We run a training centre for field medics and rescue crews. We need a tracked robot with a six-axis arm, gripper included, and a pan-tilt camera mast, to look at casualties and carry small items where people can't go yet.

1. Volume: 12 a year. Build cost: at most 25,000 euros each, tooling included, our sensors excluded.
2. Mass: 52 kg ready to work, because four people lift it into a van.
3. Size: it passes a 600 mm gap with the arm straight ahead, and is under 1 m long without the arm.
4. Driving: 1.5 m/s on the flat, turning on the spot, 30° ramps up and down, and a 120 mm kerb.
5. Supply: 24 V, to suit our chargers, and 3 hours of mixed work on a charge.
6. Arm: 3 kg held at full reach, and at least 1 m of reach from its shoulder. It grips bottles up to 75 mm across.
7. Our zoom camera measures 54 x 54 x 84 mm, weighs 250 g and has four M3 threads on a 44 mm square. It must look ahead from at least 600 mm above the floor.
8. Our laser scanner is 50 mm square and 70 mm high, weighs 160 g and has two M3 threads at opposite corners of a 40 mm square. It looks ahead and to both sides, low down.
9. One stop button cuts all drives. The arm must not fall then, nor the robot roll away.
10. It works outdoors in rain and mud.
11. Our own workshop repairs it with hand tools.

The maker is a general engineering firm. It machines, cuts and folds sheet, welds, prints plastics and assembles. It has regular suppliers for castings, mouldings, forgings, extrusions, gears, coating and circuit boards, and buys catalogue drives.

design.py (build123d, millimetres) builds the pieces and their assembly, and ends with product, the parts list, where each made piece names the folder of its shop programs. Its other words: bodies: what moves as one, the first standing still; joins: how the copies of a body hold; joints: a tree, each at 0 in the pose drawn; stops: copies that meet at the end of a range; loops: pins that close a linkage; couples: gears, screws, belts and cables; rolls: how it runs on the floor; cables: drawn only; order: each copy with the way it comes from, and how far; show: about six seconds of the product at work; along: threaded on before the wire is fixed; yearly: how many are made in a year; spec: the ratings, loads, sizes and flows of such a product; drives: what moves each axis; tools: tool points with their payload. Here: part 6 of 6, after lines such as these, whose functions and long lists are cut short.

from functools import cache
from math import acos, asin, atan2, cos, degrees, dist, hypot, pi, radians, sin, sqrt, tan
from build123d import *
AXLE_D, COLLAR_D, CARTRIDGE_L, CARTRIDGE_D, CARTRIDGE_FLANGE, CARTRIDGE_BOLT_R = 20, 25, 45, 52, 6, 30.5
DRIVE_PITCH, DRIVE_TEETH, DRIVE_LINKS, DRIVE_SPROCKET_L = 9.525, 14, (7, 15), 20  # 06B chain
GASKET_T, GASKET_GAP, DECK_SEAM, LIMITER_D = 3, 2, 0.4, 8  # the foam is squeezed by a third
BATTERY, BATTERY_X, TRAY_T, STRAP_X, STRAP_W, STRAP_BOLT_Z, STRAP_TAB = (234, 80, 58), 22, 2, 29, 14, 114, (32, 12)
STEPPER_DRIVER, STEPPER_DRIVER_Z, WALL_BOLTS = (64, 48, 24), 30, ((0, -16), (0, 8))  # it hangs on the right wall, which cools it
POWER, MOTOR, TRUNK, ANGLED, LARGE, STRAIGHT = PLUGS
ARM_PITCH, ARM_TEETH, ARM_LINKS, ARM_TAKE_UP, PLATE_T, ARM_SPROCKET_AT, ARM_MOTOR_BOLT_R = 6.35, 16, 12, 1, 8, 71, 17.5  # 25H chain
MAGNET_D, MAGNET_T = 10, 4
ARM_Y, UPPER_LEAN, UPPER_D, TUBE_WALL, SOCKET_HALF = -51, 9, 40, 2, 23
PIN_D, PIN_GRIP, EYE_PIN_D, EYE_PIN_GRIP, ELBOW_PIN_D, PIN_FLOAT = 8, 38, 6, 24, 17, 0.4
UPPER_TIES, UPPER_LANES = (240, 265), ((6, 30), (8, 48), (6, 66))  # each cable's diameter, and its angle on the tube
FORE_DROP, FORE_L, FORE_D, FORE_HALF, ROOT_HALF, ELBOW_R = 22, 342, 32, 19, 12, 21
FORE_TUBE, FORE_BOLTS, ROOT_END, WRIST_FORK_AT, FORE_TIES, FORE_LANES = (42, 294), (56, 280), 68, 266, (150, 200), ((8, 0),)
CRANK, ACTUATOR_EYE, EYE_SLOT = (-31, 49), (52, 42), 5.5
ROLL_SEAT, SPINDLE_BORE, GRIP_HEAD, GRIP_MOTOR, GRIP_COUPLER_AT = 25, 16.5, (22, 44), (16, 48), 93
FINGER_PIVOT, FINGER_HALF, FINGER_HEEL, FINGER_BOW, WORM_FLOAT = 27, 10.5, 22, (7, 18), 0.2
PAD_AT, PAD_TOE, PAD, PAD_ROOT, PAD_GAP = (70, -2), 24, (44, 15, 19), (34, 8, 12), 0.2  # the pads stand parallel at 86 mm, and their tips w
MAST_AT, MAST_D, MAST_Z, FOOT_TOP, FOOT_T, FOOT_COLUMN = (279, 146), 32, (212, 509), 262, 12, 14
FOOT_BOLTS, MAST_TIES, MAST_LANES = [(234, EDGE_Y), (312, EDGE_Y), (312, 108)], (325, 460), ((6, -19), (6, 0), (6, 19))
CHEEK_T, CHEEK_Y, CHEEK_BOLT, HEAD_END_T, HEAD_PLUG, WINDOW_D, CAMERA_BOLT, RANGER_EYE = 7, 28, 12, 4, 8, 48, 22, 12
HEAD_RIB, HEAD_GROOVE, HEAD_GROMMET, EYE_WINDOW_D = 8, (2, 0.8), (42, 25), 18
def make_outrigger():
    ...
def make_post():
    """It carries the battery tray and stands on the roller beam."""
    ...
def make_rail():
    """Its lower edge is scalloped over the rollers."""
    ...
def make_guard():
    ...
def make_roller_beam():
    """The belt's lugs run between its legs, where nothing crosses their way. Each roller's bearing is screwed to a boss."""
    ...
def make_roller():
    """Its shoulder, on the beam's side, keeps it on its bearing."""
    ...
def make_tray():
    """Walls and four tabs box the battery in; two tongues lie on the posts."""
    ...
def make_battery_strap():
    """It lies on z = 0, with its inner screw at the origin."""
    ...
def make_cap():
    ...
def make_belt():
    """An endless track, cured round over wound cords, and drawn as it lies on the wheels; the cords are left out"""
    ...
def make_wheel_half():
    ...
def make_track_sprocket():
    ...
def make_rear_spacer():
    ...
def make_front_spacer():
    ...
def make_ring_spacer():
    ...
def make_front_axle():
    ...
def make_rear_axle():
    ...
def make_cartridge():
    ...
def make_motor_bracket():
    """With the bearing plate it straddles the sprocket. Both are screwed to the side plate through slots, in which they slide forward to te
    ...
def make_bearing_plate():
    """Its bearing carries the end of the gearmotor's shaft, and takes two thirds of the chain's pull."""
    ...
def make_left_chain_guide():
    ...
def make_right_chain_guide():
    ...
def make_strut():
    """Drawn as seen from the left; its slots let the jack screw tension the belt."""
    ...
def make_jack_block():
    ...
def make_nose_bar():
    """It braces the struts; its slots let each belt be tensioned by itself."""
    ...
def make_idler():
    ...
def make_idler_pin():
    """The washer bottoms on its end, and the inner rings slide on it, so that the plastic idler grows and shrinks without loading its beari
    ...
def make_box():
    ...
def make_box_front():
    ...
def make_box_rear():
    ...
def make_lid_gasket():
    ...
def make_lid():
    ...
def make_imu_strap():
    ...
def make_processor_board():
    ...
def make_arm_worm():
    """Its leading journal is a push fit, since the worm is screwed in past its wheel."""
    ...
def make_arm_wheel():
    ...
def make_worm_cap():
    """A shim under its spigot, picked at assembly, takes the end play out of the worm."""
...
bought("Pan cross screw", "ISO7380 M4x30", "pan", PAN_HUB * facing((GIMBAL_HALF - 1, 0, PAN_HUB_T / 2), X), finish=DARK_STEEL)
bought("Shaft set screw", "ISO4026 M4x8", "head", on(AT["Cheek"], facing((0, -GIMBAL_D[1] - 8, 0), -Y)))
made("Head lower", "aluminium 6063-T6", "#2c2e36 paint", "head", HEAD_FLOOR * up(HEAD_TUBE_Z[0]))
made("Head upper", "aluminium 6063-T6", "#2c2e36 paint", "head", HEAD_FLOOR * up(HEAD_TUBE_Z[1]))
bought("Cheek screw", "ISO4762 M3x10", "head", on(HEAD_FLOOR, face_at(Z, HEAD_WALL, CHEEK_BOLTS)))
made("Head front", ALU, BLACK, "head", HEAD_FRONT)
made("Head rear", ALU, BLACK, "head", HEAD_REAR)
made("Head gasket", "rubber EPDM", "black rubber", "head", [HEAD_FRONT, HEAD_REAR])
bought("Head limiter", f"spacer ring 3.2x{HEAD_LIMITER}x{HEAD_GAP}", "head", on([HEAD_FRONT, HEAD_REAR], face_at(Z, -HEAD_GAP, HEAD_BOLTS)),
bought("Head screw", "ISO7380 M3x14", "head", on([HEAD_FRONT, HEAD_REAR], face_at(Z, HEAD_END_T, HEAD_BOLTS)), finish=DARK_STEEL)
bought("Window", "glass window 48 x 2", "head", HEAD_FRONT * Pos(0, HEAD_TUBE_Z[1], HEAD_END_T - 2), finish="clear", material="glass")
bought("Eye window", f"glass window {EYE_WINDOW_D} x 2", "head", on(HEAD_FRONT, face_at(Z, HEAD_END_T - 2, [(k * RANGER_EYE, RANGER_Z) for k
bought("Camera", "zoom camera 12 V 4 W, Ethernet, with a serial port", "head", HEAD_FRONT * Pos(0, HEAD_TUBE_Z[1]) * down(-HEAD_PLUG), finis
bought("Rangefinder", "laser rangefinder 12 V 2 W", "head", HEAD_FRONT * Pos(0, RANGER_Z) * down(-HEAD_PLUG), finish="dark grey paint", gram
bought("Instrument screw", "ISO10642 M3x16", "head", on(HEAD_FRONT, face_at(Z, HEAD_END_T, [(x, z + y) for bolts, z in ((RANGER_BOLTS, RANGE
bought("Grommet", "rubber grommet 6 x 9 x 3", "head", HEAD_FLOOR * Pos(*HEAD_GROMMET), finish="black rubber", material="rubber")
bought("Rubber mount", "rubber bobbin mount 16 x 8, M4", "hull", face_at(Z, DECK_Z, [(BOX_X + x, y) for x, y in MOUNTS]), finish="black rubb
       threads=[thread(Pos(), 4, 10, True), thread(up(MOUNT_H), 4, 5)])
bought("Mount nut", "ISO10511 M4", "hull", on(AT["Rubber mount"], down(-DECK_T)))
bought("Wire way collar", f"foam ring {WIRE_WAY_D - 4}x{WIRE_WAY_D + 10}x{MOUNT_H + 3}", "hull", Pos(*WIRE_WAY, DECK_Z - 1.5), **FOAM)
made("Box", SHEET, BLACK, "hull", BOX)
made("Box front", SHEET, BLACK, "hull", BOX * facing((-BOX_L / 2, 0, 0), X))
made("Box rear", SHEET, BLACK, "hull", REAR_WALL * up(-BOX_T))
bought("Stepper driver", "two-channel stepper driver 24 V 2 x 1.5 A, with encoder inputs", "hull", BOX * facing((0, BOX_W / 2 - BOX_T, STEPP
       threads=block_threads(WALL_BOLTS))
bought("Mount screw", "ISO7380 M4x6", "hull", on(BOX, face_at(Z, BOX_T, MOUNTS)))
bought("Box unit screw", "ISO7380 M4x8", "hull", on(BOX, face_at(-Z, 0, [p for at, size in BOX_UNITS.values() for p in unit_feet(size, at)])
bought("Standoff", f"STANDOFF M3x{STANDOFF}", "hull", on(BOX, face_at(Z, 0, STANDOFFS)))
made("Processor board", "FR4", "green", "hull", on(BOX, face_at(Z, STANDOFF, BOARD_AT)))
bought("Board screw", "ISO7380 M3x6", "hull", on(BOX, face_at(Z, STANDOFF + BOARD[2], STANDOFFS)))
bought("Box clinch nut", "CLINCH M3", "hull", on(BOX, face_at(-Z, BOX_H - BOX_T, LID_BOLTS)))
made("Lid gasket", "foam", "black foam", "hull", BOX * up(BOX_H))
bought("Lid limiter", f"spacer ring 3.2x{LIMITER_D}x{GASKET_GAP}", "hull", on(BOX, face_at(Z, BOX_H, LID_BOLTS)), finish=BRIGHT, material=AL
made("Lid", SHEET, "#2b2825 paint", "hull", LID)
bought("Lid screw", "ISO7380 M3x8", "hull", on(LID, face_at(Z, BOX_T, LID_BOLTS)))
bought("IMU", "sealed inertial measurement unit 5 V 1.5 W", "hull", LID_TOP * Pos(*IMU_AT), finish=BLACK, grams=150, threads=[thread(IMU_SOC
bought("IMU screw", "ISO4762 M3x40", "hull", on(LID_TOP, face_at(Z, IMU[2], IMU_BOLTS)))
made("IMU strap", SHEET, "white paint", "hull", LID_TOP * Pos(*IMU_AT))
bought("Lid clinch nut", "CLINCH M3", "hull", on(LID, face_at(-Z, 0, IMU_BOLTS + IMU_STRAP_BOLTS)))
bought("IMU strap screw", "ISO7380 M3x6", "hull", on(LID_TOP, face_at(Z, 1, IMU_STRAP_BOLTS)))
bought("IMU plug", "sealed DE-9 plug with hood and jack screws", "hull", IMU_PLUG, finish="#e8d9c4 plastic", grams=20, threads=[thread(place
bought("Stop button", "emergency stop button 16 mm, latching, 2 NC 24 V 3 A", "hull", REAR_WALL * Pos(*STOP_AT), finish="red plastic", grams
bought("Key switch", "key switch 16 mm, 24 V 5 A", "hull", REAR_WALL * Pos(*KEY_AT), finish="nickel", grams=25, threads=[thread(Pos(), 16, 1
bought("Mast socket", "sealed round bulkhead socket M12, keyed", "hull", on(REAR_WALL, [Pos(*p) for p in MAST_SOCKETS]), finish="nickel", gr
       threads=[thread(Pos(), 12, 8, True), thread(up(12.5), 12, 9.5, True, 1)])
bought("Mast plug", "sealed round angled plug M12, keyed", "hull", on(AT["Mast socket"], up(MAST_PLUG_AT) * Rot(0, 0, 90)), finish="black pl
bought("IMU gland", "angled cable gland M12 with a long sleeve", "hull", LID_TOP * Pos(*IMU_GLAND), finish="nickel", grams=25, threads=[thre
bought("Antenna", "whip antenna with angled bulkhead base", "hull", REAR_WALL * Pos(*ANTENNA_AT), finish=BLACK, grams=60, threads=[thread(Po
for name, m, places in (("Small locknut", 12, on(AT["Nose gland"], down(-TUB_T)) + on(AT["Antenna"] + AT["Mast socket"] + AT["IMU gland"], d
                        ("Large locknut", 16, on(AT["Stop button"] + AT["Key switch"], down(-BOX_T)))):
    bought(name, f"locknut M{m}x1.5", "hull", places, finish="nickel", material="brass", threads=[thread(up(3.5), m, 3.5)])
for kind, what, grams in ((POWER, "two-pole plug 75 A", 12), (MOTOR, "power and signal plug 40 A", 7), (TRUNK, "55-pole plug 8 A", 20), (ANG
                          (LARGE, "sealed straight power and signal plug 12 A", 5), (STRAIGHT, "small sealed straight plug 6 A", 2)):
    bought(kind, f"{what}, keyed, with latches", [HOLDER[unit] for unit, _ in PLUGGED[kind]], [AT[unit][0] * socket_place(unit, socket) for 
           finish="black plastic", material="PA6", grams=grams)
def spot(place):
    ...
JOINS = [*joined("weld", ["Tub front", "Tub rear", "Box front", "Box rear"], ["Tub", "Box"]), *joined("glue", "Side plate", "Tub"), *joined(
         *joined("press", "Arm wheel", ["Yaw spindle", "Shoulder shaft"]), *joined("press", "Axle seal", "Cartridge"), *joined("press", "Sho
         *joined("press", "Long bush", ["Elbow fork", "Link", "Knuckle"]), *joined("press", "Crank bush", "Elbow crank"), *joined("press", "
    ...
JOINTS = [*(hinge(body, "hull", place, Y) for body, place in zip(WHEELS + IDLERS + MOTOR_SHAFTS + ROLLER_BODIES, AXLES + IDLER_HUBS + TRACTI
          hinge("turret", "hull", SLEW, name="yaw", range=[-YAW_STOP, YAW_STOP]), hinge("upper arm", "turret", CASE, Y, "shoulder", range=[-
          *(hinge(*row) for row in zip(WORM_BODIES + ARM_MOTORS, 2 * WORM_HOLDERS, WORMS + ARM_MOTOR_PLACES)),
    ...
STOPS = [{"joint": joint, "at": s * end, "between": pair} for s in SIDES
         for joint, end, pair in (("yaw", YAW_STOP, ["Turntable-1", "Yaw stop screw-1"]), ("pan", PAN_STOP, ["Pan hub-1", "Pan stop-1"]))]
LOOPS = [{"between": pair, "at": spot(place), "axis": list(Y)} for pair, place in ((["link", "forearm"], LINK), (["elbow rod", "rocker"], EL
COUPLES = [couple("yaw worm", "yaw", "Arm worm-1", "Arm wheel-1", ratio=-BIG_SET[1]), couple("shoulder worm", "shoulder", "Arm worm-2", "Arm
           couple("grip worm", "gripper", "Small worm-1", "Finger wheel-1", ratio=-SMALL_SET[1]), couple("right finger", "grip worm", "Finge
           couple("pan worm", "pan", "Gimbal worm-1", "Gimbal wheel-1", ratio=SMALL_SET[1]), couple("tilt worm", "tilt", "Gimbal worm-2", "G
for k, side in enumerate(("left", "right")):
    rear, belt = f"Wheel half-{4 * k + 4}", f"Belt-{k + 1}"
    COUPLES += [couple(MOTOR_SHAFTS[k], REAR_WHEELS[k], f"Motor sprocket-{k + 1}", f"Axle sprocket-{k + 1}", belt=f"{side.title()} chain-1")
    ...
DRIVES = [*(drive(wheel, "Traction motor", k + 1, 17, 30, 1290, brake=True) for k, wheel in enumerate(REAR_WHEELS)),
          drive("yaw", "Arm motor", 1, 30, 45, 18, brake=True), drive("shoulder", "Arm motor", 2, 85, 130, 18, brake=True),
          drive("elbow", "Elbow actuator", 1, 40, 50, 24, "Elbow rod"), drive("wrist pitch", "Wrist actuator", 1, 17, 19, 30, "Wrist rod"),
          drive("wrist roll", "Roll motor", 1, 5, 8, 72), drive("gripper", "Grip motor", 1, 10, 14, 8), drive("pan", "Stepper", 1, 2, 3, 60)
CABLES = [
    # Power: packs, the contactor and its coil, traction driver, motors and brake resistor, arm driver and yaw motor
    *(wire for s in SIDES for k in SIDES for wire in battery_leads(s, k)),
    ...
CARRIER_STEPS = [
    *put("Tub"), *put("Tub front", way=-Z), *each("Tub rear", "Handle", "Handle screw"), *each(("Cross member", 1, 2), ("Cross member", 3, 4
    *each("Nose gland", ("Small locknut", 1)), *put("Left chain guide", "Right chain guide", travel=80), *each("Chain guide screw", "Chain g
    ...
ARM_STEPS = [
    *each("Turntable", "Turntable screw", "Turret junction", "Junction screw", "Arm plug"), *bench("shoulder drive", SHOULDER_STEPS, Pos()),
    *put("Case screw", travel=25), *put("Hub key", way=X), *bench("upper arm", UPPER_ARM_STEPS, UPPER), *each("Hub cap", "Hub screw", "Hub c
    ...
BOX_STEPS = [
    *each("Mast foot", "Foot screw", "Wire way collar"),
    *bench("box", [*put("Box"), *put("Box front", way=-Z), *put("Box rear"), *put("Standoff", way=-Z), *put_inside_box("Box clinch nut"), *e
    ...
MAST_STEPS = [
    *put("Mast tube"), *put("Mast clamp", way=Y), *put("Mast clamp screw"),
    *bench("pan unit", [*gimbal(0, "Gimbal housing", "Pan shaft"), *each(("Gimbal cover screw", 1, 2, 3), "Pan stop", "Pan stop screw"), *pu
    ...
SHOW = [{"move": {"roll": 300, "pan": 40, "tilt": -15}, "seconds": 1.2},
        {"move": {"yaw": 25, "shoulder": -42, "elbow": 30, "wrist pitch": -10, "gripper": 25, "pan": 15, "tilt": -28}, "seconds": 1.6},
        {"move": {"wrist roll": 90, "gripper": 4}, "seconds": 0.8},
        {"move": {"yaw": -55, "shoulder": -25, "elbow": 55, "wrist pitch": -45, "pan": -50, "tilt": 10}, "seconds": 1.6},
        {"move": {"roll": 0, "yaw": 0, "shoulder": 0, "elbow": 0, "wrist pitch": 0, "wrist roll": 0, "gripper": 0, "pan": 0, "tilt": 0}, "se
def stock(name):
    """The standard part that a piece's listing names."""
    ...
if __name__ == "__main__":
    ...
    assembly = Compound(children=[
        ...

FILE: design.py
        *[at * make_arm_plug() for at in AT["Arm plug"]],  # Arm plug
        *[at * make_outrigger() for at in AT["Outrigger"]],  # Outrigger
        *[at * stock("Outrigger screw") for at in AT["Outrigger screw"]],  # Outrigger screw
        *[at * make_post() for at in AT["Post"]],  # Post
        *[at * stock("Post screw") for at in AT["Post screw"]],  # Post screw
        *[at * make_rail() for at in AT["Rail"]],  # Rail
        *[at * stock("Rail screw") for at in AT["Rail screw"]],  # Rail screw
        *[at * make_roller_beam() for at in AT["Roller beam"]],  # Roller beam
        *[at * stock("Beam screw") for at in AT["Beam screw"]],  # Beam screw
        *[at * stock("Roller axle") for at in AT["Roller axle"]],  # Roller axle
        *[at * make_roller() for at in AT["Roller"]],  # Roller
        *[at * make_roller_bearing("inner") for at in AT["Roller bearing inner"]],  # Roller bearing inner
        *[at * make_roller_bearing("outer") for at in AT["Roller bearing outer"]],  # Roller bearing outer
        *[at * make_guard() for at in AT["Guard"]],  # Guard
        *[at * stock("Guard clinch nut") for at in AT["Guard clinch nut"]],  # Guard clinch nut
        *[at * stock("Guard screw") for at in AT["Guard screw"]],  # Guard screw
        *[at * make_tray() for at in AT["Tray"]],  # Tray
        *[at * stock("Tray screw") for at in AT["Tray screw"]],  # Tray screw
        *[at * make_block(BATTERY) for at in AT["Battery"]],  # Battery
        *[at * make_block((STRAP_W, BATTERY[1] - 10, GASKET_T), corner=0) for at in AT["Battery pad"]],  # Battery pad
        *[at * make_battery_strap() for at in AT["Battery strap"]],  # Battery strap
        *[at * stock("Strap screw") for at in AT["Strap screw"]],  # Strap screw
        *[at * stock("Strap side screw") for at in AT["Strap side screw"]],  # Strap side screw
        *[at * make_block((44, 24, 16), PLUG_FEET, 3) for at in AT["Battery plug"]],  # Battery plug
        *[at * stock("Plug screw") for at in AT["Plug screw"]],  # Plug screw
        *[at * make_cartridge() for at in AT["Cartridge"]],  # Cartridge
        *[at * stock("Cartridge O-ring") for at in AT["Cartridge O-ring"]],  # Cartridge O-ring
        *[at * stock("Cartridge screw") for at in AT["Cartridge screw"]],  # Cartridge screw
        *[at * stock("Axle bearing inner") for at in AT["Axle bearing inner"]],  # Axle bearing inner
        *[at * stock("Axle bearing outer") for at in AT["Axle bearing outer"]],  # Axle bearing outer
        *[at * stock("Axle seal") for at in AT["Axle seal"]],  # Axle seal
        *[at * make_front_axle() for at in AT["Front axle"]],  # Front axle
        *[at * make_rear_axle() for at in AT["Rear axle"]],  # Rear axle
        *[at * make_ring_spacer() for at in AT["Ring spacer"]],  # Ring spacer
        *[at * make_wheel_half() for at in AT["Wheel half"]],  # Wheel half
        *[at * make_front_spacer() for at in AT["Front spacer"]],  # Front spacer
        *[at * make_track_sprocket() for at in AT["Track sprocket"]],  # Track sprocket
        *[at * make_rear_spacer() for at in AT["Rear spacer"]],  # Rear spacer
        *[at * stock("Wheel key") for at in AT["Wheel key"]],  # Wheel key
        *[at * stock("Sprocket key") for at in AT["Sprocket key"]],  # Sprocket key
        *[at * make_belt() for at in AT["Belt"]],  # Belt
        *[at * make_motor_bracket() for at in AT["Motor bracket"]],  # Motor bracket
        *[at * make_bearing_plate() for at in AT["Bearing plate"]],  # Bearing plate
        *[at * stock("Outboard bearing inner") for at in AT["Outboard bearing inner"]],  # Outboard bearing inner
        *[at * stock("Outboard bearing outer") for at in AT["Outboard bearing outer"]],  # Outboard bearing outer
        *[at * stock("Web screw") for at in AT["Web screw"]],  # Web screw
        *[at * stock("Bracket washer") for at in AT["Bracket washer"]],  # Bracket washer
        *[at * stock("Bracket screw") for at in AT["Bracket screw"]],  # Bracket screw
        *[at * stock("Bearing plate screw") for at in AT["Bearing plate screw"]],  # Bearing plate screw
        *[at * make_motor("traction") for at in AT["Traction motor"]],  # Traction motor
        *[at * make_motor_shaft("traction") for at in AT["Traction motor shaft"]],  # Traction motor shaft
        *[at * stock("Traction motor screw") for at in AT["Traction motor screw"]],  # Traction motor screw
        *[at * make_sprocket(DRIVE_CHAIN, 12, 4, 5) for at in AT["Motor sprocket"]],  # Motor sprocket
        *[at * stock("Motor sprocket screw") for at in AT["Motor sprocket screw"]],  # Motor sprocket screw
        *[at * make_sprocket(DRIVE_CHAIN, AXLE_D, 6) for at in AT["Axle sprocket"]],  # Axle sprocket
        *[at * make_chain(DRIVE_CHAIN, DRIVE_LINKS[0]) for at in AT["Left chain"]],  # Left chain
        *[at * make_chain(DRIVE_CHAIN, DRIVE_LINKS[1]) for at in AT["Right chain"]],  # Right chain
        *[at * make_left_chain_guide() for at in AT["Left chain guide"]],  # Left chain guide
        *[at * make_right_chain_guide() for at in AT["Right chain guide"]],  # Right chain guide
        *[at * stock("Chain guide screw") for at in AT["Chain guide screw"]],  # Chain guide screw
        *[at * stock("Chain guide nut") for at in AT["Chain guide nut"]],  # Chain guide nut
        *[at * make_strut() for at in AT["Strut"]],  # Strut
        *[at * stock("Strut washer") for at in AT["Strut washer"]],  # Strut washer
        *[at * stock("Strut screw") for at in AT["Strut screw"]],  # Strut screw
        *[at * make_jack_block() for at in AT["Jack block"]],  # Jack block
        *[at * stock("Jack block screw") for at in AT["Jack block screw"]],  # Jack block screw
        *[at * stock("Jack screw") for at in AT["Jack screw"]],  # Jack screw
        *[at * stock("Jack nut") for at in AT["Jack nut"]],  # Jack nut
        *[at * make_nose_bar() for at in AT["Nose bar"]],  # Nose bar
        *[at * stock("Nose bar washer") for at in AT["Nose bar washer"]],  # Nose bar washer
        *[at * stock("Nose bar screw") for at in AT["Nose bar screw"]],  # Nose bar screw
        *[at * make_nose_scanner() for at in AT["Nose scanner"]],  # Nose scanner
        *[at * stock("Nose scanner screw") for at in AT["Nose scanner screw"]],  # Nose scanner screw
        *[at * make_idler_pin() for at in AT["Idler pin"]],  # Idler pin
        *[at * make_idler() for at in AT["Idler"]],  # Idler
        *[at * stock("Idler bearing inner") for at in AT["Idler bearing inner"]],  # Idler bearing inner
        *[at * stock("Idler bearing outer") for at in AT["Idler bearing outer"]],  # Idler bearing outer
        *[at * stock("Idler washer") for at in AT["Idler washer"]],  # Idler washer
        *[at * stock("Idler screw") for at in AT["Idler screw"]],  # Idler screw
        *[at * make_arm_worm() for at in AT["Arm worm"]],  # Arm worm
        *[at * make_arm_wheel() for at in AT["Arm wheel"]],  # Arm wheel
        *[at * stock("Arm wheel key") for at in AT["Arm wheel key"]],  # Arm wheel key
        *[at * stock("Worm key") for at in AT["Worm key"]],  # Worm key
        *[at * stock("Worm bearing inner") for at in AT["Worm bearing inner"]],  # Worm bearing inner
        *[at * stock("Worm bearing outer") for at in AT["Worm bearing outer"]],  # Worm bearing outer
        *[at * stock("Worm shim") for at in AT["Worm shim"]],  # Worm shim
        *[at * make_worm_cap() for at in AT["Worm cap"]],  # Worm cap
        *[at * stock("Worm cap screw") for at in AT["Worm cap screw"]],  # Worm cap screw
        *[at * make_motor_plate() for at in AT["Motor plate"]],  # Motor plate
        *[at * stock("Motor plate screw") for at in AT["Motor plate screw"]],  # Motor plate screw
        *[at * make_motor("arm") for at in AT["Arm motor"]],  # Arm motor
        *[at * make_motor_shaft("arm") for at in AT["Arm motor shaft"]],  # Arm motor shaft
        *[at * stock("Arm motor screw") for at in AT["Arm motor screw"]],  # Arm motor screw
        *[at * make_sprocket(ARM_CHAIN, 10, 3, 4) for at in AT["Arm sprocket"]],  # Arm sprocket
        *[at * stock("Arm sprocket screw") for at in AT["Arm sprocket screw"]],  # Arm sprocket screw
        *[at * make_chain(ARM_CHAIN, ARM_LINKS) for at in AT["Arm chain"]],  # Arm chain
        *[at * make_chain_cover() for at in AT["Chain cover"]],  # Chain cover
        *[at * stock("Chain cover screw") for at in AT["Chain cover screw"]],  # Chain cover screw
        *[at * make_yaw_housing() for at in AT["Yaw housing"]],  # Yaw housing
        *[at * stock("Yaw housing screw") for at in AT["Yaw housing screw"]],  # Yaw housing screw
        *[at * make_block((24, 24, 5), YAW_SENSOR_FEET, 2.5, 4) for at in AT["Yaw sensor"]],  # Yaw sensor
        *[at * stock("Yaw sensor screw") for at in AT["Yaw sensor screw"]],  # Yaw sensor screw
        *[at * make_yaw_spindle() for at in AT["Yaw spindle"]],  # Yaw spindle
        *[at * make_round((0, MAGNET_D, MAGNET_T), lead=0.2) for at in AT["Sensor magnet"]],  # Sensor magnet
        *[at * make_slew_outer() for at in AT["Slewing ring outer"]],  # Slewing ring outer
        *[at * make_slew_inner() for at in AT["Slewing ring inner"]],  # Slewing ring inner
        *[at * stock("Slewing ring screw") for at in AT["Slewing ring screw"]],  # Slewing ring screw
        *[at * stock("Yaw stop bush") for at in AT["Yaw stop bush"]],  # Yaw stop bush
        *[at * stock("Yaw stop screw") for at in AT["Yaw stop screw"]],  # Yaw stop screw
        *[at * stock("Slewing ring collar") for at in AT["Slewing ring collar"]],  # Slewing ring collar
        *[at * make_turntable() for at in AT["Turntable"]],  # Turntable
        *[at * stock("Turntable screw") for at in AT["Turntable screw"]],  # Turntable screw
        *[at * make_turret_junction() for at in AT["Turret junction"]],  # Turret junction
        *[at * stock("Junction screw") for at in AT["Junction screw"]],  # Junction screw
        *[at * make_shoulder_case() for at in AT["Shoulder case"]],  # Shoulder case
        *[at * stock("Case screw") for at in AT["Case screw"]],  # Case screw
        *[at * make_seal_cover() for at in AT["Seal cover"]],  # Seal cover
        *[at * make_sensor_cover() for at in AT["Sensor cover"]],  # Sensor cover
        *[at * stock("Cover screw") for at in AT["Cover screw"]],  # Cover screw
        *[at * stock("Shoulder bearing inner") for at in AT["Shoulder bearing inner"]],  # Shoulder bearing inner
        *[at * stock("Shoulder bearing outer") for at in AT["Shoulder bearing outer"]],  # Shoulder bearing outer
        *[at * stock("Shoulder seal") for at in AT["Shoulder seal"]],  # Shoulder seal
        *[at * make_shoulder_sensor() for at in AT["Shoulder sensor"]],  # Shoulder sensor
        *[at * stock("Shoulder sensor screw") for at in AT["Shoulder sensor screw"]],  # Shoulder sensor screw
        *[at * make_lead_guide() for at in AT["Lead guide"]],  # Lead guide
        *[at * stock("Lead guide screw") for at in AT["Lead guide screw"]],  # Lead guide screw
        *[at * make_lead_clamp() for at in AT["Lead clamp"]],  # Lead clamp
        *[at * stock("Lead clamp screw") for at in AT["Lead clamp screw"]],  # Lead clamp screw
        *[at * make_shoulder_shaft() for at in AT["Shoulder shaft"]],  # Shoulder shaft
        *[at * make_shoulder_hub() for at in AT["Shoulder hub"]],  # Shoulder hub
        *[at * stock("Hub key") for at in AT["Hub key"]],  # Hub key
        *[at * make_cap() for at in AT["Cap"]],  # Cap
        *[at * stock("Post cap screw") for at in AT["Post cap screw"]],  # Post cap screw
        *[at * stock("Axle screw") for at in AT["Axle screw"]],  # Axle screw
        *[at * make_cap() for at in AT["Hub cap"]],  # Hub cap
        *[at * stock("Hub screw") for at in AT["Hub screw"]],  # Hub screw
        *[at * stock("Hub clamp screw") for at in AT["Hub clamp screw"]],  # Hub clamp screw
        *[at * make_upper_tube() for at in AT["Upper tube"]],  # Upper tube
        *[at * stock("Upper tube bolt") for at in AT["Upper tube bolt"]],  # Upper tube bolt
        *[at * stock("Upper tube nut") for at in AT["Upper tube nut"]],  # Upper tube nut
        *[at * make_trunnion_clamp() for at in AT["Trunnion clamp"]],  # Trunnion clamp
        *[at * make_trunnion_cap() for at in AT["Trunnion cap"]],  # Trunnion cap
        *[at * stock("Clamp screw") for at in AT["Clamp screw"]],  # Clamp screw
        *[at * stock("Clamp bolt") for at in AT["Clamp bolt"]],  # Clamp bolt
        *[at * stock("Clamp nut") for at in AT["Clamp nut"]],  # Clamp nut
        *[at * make_tie(UPPER_D, UPPER_LANES) for at in AT["Upper tube tie"]],  # Upper tube tie
        *[at * make_elbow_fork() for at in AT["Elbow fork"]],  # Elbow fork
        *[at * make_elbow_pin() for at in AT["Elbow pin"]],  # Elbow pin
        *[at * stock("Elbow washer") for at in AT["Elbow washer"]],  # Elbow washer
        *[at * stock("Elbow screw") for at in AT["Elbow screw"]],  # Elbow screw
        *[at * make_flanged_bearing("inner") for at in AT["Elbow bearing inner"]],  # Elbow bearing inner
        *[at * make_flanged_bearing("outer") for at in AT["Elbow bearing outer"]],  # Elbow bearing outer
        *[at * stock("Elbow shim") for at in AT["Elbow shim"]],  # Elbow shim
        *[at * make_elbow_actuator() for at in AT["Elbow actuator"]],  # Elbow actuator
        *[at * make_rod(ELBOW_ROD, PIN_D) for at in AT["Elbow rod"]],  # Elbow rod
        *[at * make_rocker_plate() for at in AT["Rocker plate"]],  # Rocker plate
        *[at * make_rocker_post() for at in AT["Rocker post"]],  # Rocker post
        *[at * stock("Rocker screw") for at in AT["Rocker screw"]],  # Rocker screw
        *[at * make_eye_spacer() for at in AT["Eye spacer"]],  # Eye spacer
        *[at * make_link() for at in AT["Link"]],  # Link
        *[at * stock("Crank pin") for at in AT["Crank pin"]],  # Crank pin
        *[at * make_link_pin() for at in AT["Link pin"]],  # Link pin
        *[at * stock("Link pin clip") for at in AT["Link pin clip"]],  # Link pin clip
        *[at * stock("Long bush") for at in AT["Long bush"]],  # Long bush
        *[at * stock("Crank bush") for at in AT["Crank bush"]],  # Crank bush
        *[at * make_elbow_crank() for at in AT["Elbow crank"]],  # Elbow crank
        *[at * make_fore_tube() for at in AT["Fore tube"]],  # Fore tube
        *[at * stock("Fore tube bolt") for at in AT["Fore tube bolt"]],  # Fore tube bolt
        *[at * stock("Fore tube nut") for at in AT["Fore tube nut"]],  # Fore tube nut
        *[at * make_tie(FORE_D, FORE_LANES) for at in AT["Fore tube tie"]],  # Fore tube tie
        *[at * make_wrist_fork() for at in AT["Wrist fork"]],  # Wrist fork
        *[at * make_wrist_actuator() for at in AT["Wrist actuator"]],  # Wrist actuator
        *[at * make_rod(WRIST_ROD, EYE_PIN_D, EYE_SLOT - 0.3) for at in AT["Wrist rod"]],  # Wrist rod
        *[at * make_eye_pin() for at in AT["Eye pin"]],  # Eye pin
        *[at * stock("Eye pin clip") for at in AT["Eye pin clip"]],  # Eye pin clip
        *[at * make_knuckle() for at in AT["Knuckle"]],  # Knuckle
        *[at * make_round((-20, SLIP_RING_D, 0), (-20, 0, -5, 5.1, 0)) for at in AT["Slip ring"]],  # Slip ring
        *[at * make_round((-5, 5, 1.5, SPINDLE_BORE + 0.3, 12)) for at in AT["Slip ring rotor"]],  # Slip ring rotor
        *[at * make_barrel() for at in AT["Barrel"]],  # Barrel
        *[at * stock("Barrel screw") for at in AT["Barrel screw"]],  # Barrel screw
        *[at * stock("Roll bearing inner") for at in AT["Roll bearing inner"]],  # Roll bearing inner
        *[at * stock("Roll bearing outer") for at in AT["Roll bearing outer"]],  # Roll bearing outer
        *[at * make_roll_plate() for at in AT["Roll plate"]],  # Roll plate
        *[at * stock("Roll plate screw") for at in AT["Roll plate screw"]],  # Roll plate screw
        *[at * make_motor("roll") for at in AT["Roll motor"]],  # Roll motor
        *[at * make_motor_shaft("roll") for at in AT["Roll motor shaft"]],  # Roll motor shaft
        *[at * make_motor("roll sensor") for at in AT["Roll sensor"]],  # Roll sensor
        *[at * make_motor_shaft("roll sensor") for at in AT["Roll sensor shaft"]],  # Roll sensor shaft
        *[at * stock("Roll unit screw") for at in AT["Roll unit screw"]],  # Roll unit screw
        *[at * make_roll_pinion() for at in AT["Roll pinion"]],  # Roll pinion
        *[at * stock("Pinion screw") for at in AT["Pinion screw"]],  # Pinion screw
        *[at * make_scanner_shelf() for at in AT["Scanner shelf"]],  # Scanner shelf
        *[at * stock("Shelf screw") for at in AT["Shelf screw"]],  # Shelf screw
        *[at * make_wrist_scanner() for at in AT["Wrist scanner"]],  # Wrist scanner
        *[at * stock("Wrist scanner screw") for at in AT["Wrist scanner screw"]],  # Wrist scanner screw
        *[at * make_wrist_junction() for at in AT["Wrist junction"]],  # Wrist junction
        *[at * stock("Wrist junction screw") for at in AT["Wrist junction screw"]],  # Wrist junction screw
        *[at * make_roll_spindle() for at in AT["Roll spindle"]],  # Roll spindle
        *[at * stock("Spindle circlip") for at in AT["Spindle circlip"]],  # Spindle circlip
        *[at * make_roll_spacer() for at in AT["Roll spacer"]],  # Roll spacer
        *[at * make_roll_gear() for at in AT["Roll gear"]],  # Roll gear
        *[at * stock("Roll gear key") for at in AT["Roll gear key"]],  # Roll gear key
        *[at * make_motor_disc() for at in AT["Motor disc"]],  # Motor disc
        *[at * make_motor("grip") for at in AT["Grip motor"]],  # Grip motor
        *[at * make_motor_shaft("grip") for at in AT["Grip motor shaft"]],  # Grip motor shaft
        *[at * stock("Grip motor screw") for at in AT["Grip motor screw"]],  # Grip motor screw
        *[at * make_ring(10, 3, 16, 1) for at in AT["Grip coupler"]],  # Grip coupler
        *[at * make_palm() for at in AT["Palm"]],  # Palm
        *[at * stock("Palm screw") for at in AT["Palm screw"]],  # Palm screw
        *[at * make_small_worm() for at in AT["Small worm"]],  # Small worm
        *[at * stock("Thrust washer") for at in AT["Thrust washer"]],  # Thrust washer
        *[at * make_finger() for at in AT["Finger"]],  # Finger
        *[at * make_finger_wheel() for at in AT["Finger wheel"]],  # Finger wheel
        *[at * stock("Finger dowel") for at in AT["Finger dowel"]],  # Finger dowel
        *[at * make_finger_pad() for at in AT["Finger pad"]],  # Finger pad
        *[at * make_mast_foot() for at in AT["Mast foot"]],  # Mast foot
        *[at * stock("Foot screw") for at in AT["Foot screw"]],  # Foot screw
        *[at * make_mast_clamp() for at in AT["Mast clamp"]],  # Mast clamp
        *[at * stock("Mast clamp screw") for at in AT["Mast clamp screw"]],  # Mast clamp screw
        *[at * make_mast_tube() for at in AT["Mast tube"]],  # Mast tube
        *[at * make_tie(MAST_D, MAST_LANES) for at in AT["Mast tie"]],  # Mast tie
        *[at * make_tie(MAST_D, MAST_LANES[1:]) for at in AT["Mast top tie"]],  # Mast top tie
        *[at * make_ring(14, 6, 32, 1.5) for at in AT["Pan coupler"]],  # Pan coupler
        *[at * make_mast_cap() for at in AT["Mast cap"]],  # Mast cap
        *[at * stock("Mast bolt") for at in AT["Mast bolt"]],  # Mast bolt
        *[at * stock("Mast nut") for at in AT["Mast nut"]],  # Mast nut
        *[at * make_gimbal_housing() for at in AT["Gimbal housing"]],  # Gimbal housing
        *[at * make_tilt_housing() for at in AT["Tilt housing"]],  # Tilt housing
        *[at * make_gimbal_cover() for at in AT["Gimbal cover"]],  # Gimbal cover
        *[at * stock("Mast cap screw") for at in AT["Mast cap screw"]],  # Mast cap screw
        *[at * stock("Pan stop") for at in AT["Pan stop"]],  # Pan stop
        *[at * stock("Pan stop screw") for at in AT["Pan stop screw"]],  # Pan stop screw
        *[at * stock("Gimbal cover screw") for at in AT["Gimbal cover screw"]],  # Gimbal cover screw
        *[at * stock("Gimbal bearing inner") for at in AT["Gimbal bearing inner"]],  # Gimbal bearing inner
        *[at * stock("Gimbal bearing outer") for at in AT["Gimbal bearing outer"]],  # Gimbal bearing outer
        *[at * make_pan_shaft() for at in AT["Pan shaft"]],  # Pan shaft
        *[at * make_gimbal_shaft() for at in AT["Gimbal shaft"]],  # Gimbal shaft
        *[at * make_gimbal_spacer() for at in AT["Gimbal spacer"]],  # Gimbal spacer
        *[at * stock("Gimbal key") for at in AT["Gimbal key"]],  # Gimbal key
        *[at * make_gimbal_wheel() for at in AT["Gimbal wheel"]],  # Gimbal wheel
        *[at * make_motor("stepper") for at in AT["Stepper"]],  # Stepper
        *[at * make_motor_shaft("stepper") for at in AT["Stepper shaft"]],  # Stepper shaft
        *[at * stock("Stepper screw") for at in AT["Stepper screw"]],  # Stepper screw
        *[at * make_gimbal_worm() for at in AT["Gimbal worm"]],  # Gimbal worm
        *[at * stock("Gimbal worm bearing inner") for at in AT["Gimbal worm bearing inner"]],  # Gimbal worm bearing inner
        *[at * stock("Gimbal worm bearing outer") for at in AT["Gimbal worm bearing outer"]],  # Gimbal worm bearing outer
        *[at * stock("Gimbal shim") for at in AT["Gimbal shim"]],  # Gimbal shim
        *[at * make_pan_hub() for at in AT["Pan hub"]],  # Pan hub
        *[at * stock("Pan hub screw") for at in AT["Pan hub screw"]],  # Pan hub screw
        *[at * make_cheek() for at in AT["Cheek"]],  # Cheek
        *[at * stock("Pan cross screw") for at in AT["Pan cross screw"]],  # Pan cross screw
        *[at * stock("Shaft set screw") for at in AT["Shaft set screw"]],  # Shaft set screw
        *[at * make_head_lower() for at in AT["Head lower"]],  # Head lower
        *[at * make_head_upper() for at in AT["Head upper"]],  # Head upper
        *[at * stock("Cheek screw") for at in AT["Cheek screw"]],  # Cheek screw
        *[at * make_head_front() for at in AT["Head front"]],  # Head front
        *[at * make_head_rear() for at in AT["Head rear"]],  # Head rear
        *[at * make_head_gasket() for at in AT["Head gasket"]],  # Head gasket
        *[at * stock("Head limiter") for at in AT["Head limiter"]],  # Head limiter
        *[at * stock("Head screw") for at in AT["Head screw"]],  # Head screw
        *[at * make_round((0, WINDOW_D, 2)) for at in AT["Window"]],  # Window
        *[at * make_round((0, EYE_WINDOW_D, 2)) for at in AT["Eye window"]],  # Eye window
        *[at * make_camera() for at in AT["Camera"]],  # Camera
        *[at * make_rangefinder() for at in AT["Rangefinder"]],  # Rangefinder
        *[at * stock("Instrument screw") for at in AT["Instrument screw"]],  # Instrument screw
        *[at * make_grommet() for at in AT["Grommet"]],  # Grommet
        *[at * make_rubber_mount() for at in AT["Rubber mount"]],  # Rubber mount
        *[at * stock("Mount nut") for at in AT["Mount nut"]],  # Mount nut
        *[at * stock("Wire way collar") for at in AT["Wire way collar"]],  # Wire way collar
        *[at * make_box() for at in AT["Box"]],  # Box
        *[at * make_box_front() for at in AT["Box front"]],  # Box front
        *[at * make_box_rear() for at in AT["Box rear"]],  # Box rear
        *[at * make_unit("Stepper driver", WALL_BOLTS) for at in AT["Stepper driver"]],  # Stepper driver
        *[at * stock("Mount screw") for at in AT["Mount screw"]],  # Mount screw
        *[at * stock("Box unit screw") for at in AT["Box unit screw"]],  # Box unit screw
        *[at * stock("Standoff") for at in AT["Standoff"]],  # Standoff
        *[at * make_processor_board() for at in AT["Processor board"]],  # Processor board
        *[at * stock("Board screw") for at in AT["Board screw"]],  # Board screw
        *[at * stock("Box clinch nut") for at in AT["Box clinch nut"]],  # Box clinch nut
        *[at * make_lid_gasket() for at in AT["Lid gasket"]],  # Lid gasket
        *[at * stock("Lid limiter") for at in AT["Lid limiter"]],  # Lid limiter
        *[at * make_lid() for at in AT["Lid"]],  # Lid
        *[at * stock("Lid screw") for at in AT["Lid screw"]],  # Lid screw
        *[at * make_imu() for at in AT["IMU"]],  # IMU
        *[at * stock("IMU screw") for at in AT["IMU screw"]],  # IMU screw
        *[at * make_imu_strap() for at in AT["IMU strap"]],  # IMU strap
        *[at * stock("Lid clinch nut") for at in AT["Lid clinch nut"]],  # Lid clinch nut
        *[at * stock("IMU strap screw") for at in AT["IMU strap screw"]],  # IMU strap screw
        *[at * make_imu_plug() for at in AT["IMU plug"]],  # IMU plug
        *[at * make_stop_button() for at in AT["Stop button"]],  # Stop button
        *[at * make_key_switch() for at in AT["Key switch"]],  # Key switch
        *[at * make_mast_socket() for at in AT["Mast socket"]],  # Mast socket
        *[at * make_mast_plug() for at in AT["Mast plug"]],  # Mast plug
        *[at * make_imu_gland() for at in AT["IMU gland"]],  # IMU gland
        *[at * make_antenna() for at in AT["Antenna"]],  # Antenna
        *[at * stock("Small locknut") for at in AT["Small locknut"]],  # Small locknut
        *[at * stock("Large locknut") for at in AT["Large locknut"]],  # Large locknut
        *[at * make_plug(POWER) for at in AT["Power plug"]],  # Power plug
        *[at * make_plug(MOTOR) for at in AT["Motor plug"]],  # Motor plug
        *[at * make_plug(TRUNK) for at in AT["Trunk plug"]],  # Trunk plug
        *[at * make_plug(ANGLED) for at in AT["Angled plug"]],  # Angled plug
        *[at * make_plug(LARGE) for at in AT["Large plug"]],  # Large plug
        *[at * make_plug(STRAIGHT) for at in AT["Straight plug"]],  # Straight plug
    ])

product = {
    "name": "Tracked robot with manipulator arm", "yearly": 12, "pieces": PIECES, "bodies": BODIES, "joins": JOINS, "joints": JOINTS, "stops": STOPS, "loops": LOOPS, "couples": COUPLES, "drives": DRIVES,
    "rolls": {"along": [-1, 0, 0], "wheels": [[wheel, f"Wheel half-{2 * k + 2}"] for k, wheel in enumerate(WHEELS)]},
    "tools": [{"on": "Palm-1", "at": spot(PALM * Pos(FINGER_PIVOT + on_pad(PAD[0] / 2, 0)[0], 0)), "payload_kg": 3}],
    "order": CARRIER_STEPS + ARM_STEPS + BOX_STEPS + MAST_STEPS, "show": SHOW,
    # Rails: 24 V 60 A from two packs, each with a 40 A fuse, 2 x 6 mm2 leads and an ideal diode, so that neither feeds the other or an open plug.
    # Logic, 10 A fuse before the contactor, 2 x 1.5 mm2: the converter gives 12 V 8 A (processor, radio, cameras, coil) and 5 V 3 A (boards, sensors), once the key is turned.
    # The stop button lies in the coil's circuit, 2 x 0.5 mm2 in the logic cable: the contactor cuts all drives, and the brakes of tracks, yaw and shoulder close.
    # Traction driver, 60 A fuse, 2 x 10 mm2: two motors, 40 A peak each on 3 x 4 mm2; encoder and brake have a cable of their own.
    # The diodes let no braking current into the packs: from 30 V the driver's chopper burns it, and the arm's, in the brake resistor on the floor (2 x 4 mm2, 37 A, 1100 W;
    # 285 W on a 30 degree descent at 1.5 m/s, so the controller holds such descents to 1 m/s). Two more cores read its thermal switch, on which the driver slows down.
    # Arm driver, 20 A fuse, 2 x 2.5 mm2: yaw 6 A by its own cable (3 x 0.75 mm2, 10 cores for encoder and brake). By the 12 mm trunk, of 49 cores and 44 mm2 in 78:
    # shoulder 7 A (3 x 0.75, encoder, brake, sensor), elbow 6 A (2 x 0.75, potentiometer), wrist pitch 4 A (2 x 0.5, potentiometer), and on in the 8 mm hand trunk, of 23 cores,
    # roll 1.5 A (2 x 0.25, encoder, sensor), gripper 1 A (2 x 0.25 and encoder, through the six 2 A rings) and the wrist scanner's Ethernet and 12 V. Signal cores are 0.14 mm2.
    # Stepper driver, 5 A fuse, 2 x 0.75 mm2: pan and tilt, 1.5 A each, by two mast cables (4 x 0.25, 6 cores for the absolute encoder).
    # Left processor board: yaw sensor, CAN to traction and arm drivers, RS-232 to the image processor. Right board: IMU, CAN to the stepper driver, a link to the left board.
    # Image processor: head camera, with the rangefinder on its port, and wrist scanner by Ethernet with 12 V; nose scanner by USB. It sends pictures and takes commands
    # through the radio, by Ethernet. A driver stops after 0.5 s without a command.
    "cables": CABLES,
    "spec": {"grams": 52000, "volts": 24, "run_hours": 3},
}
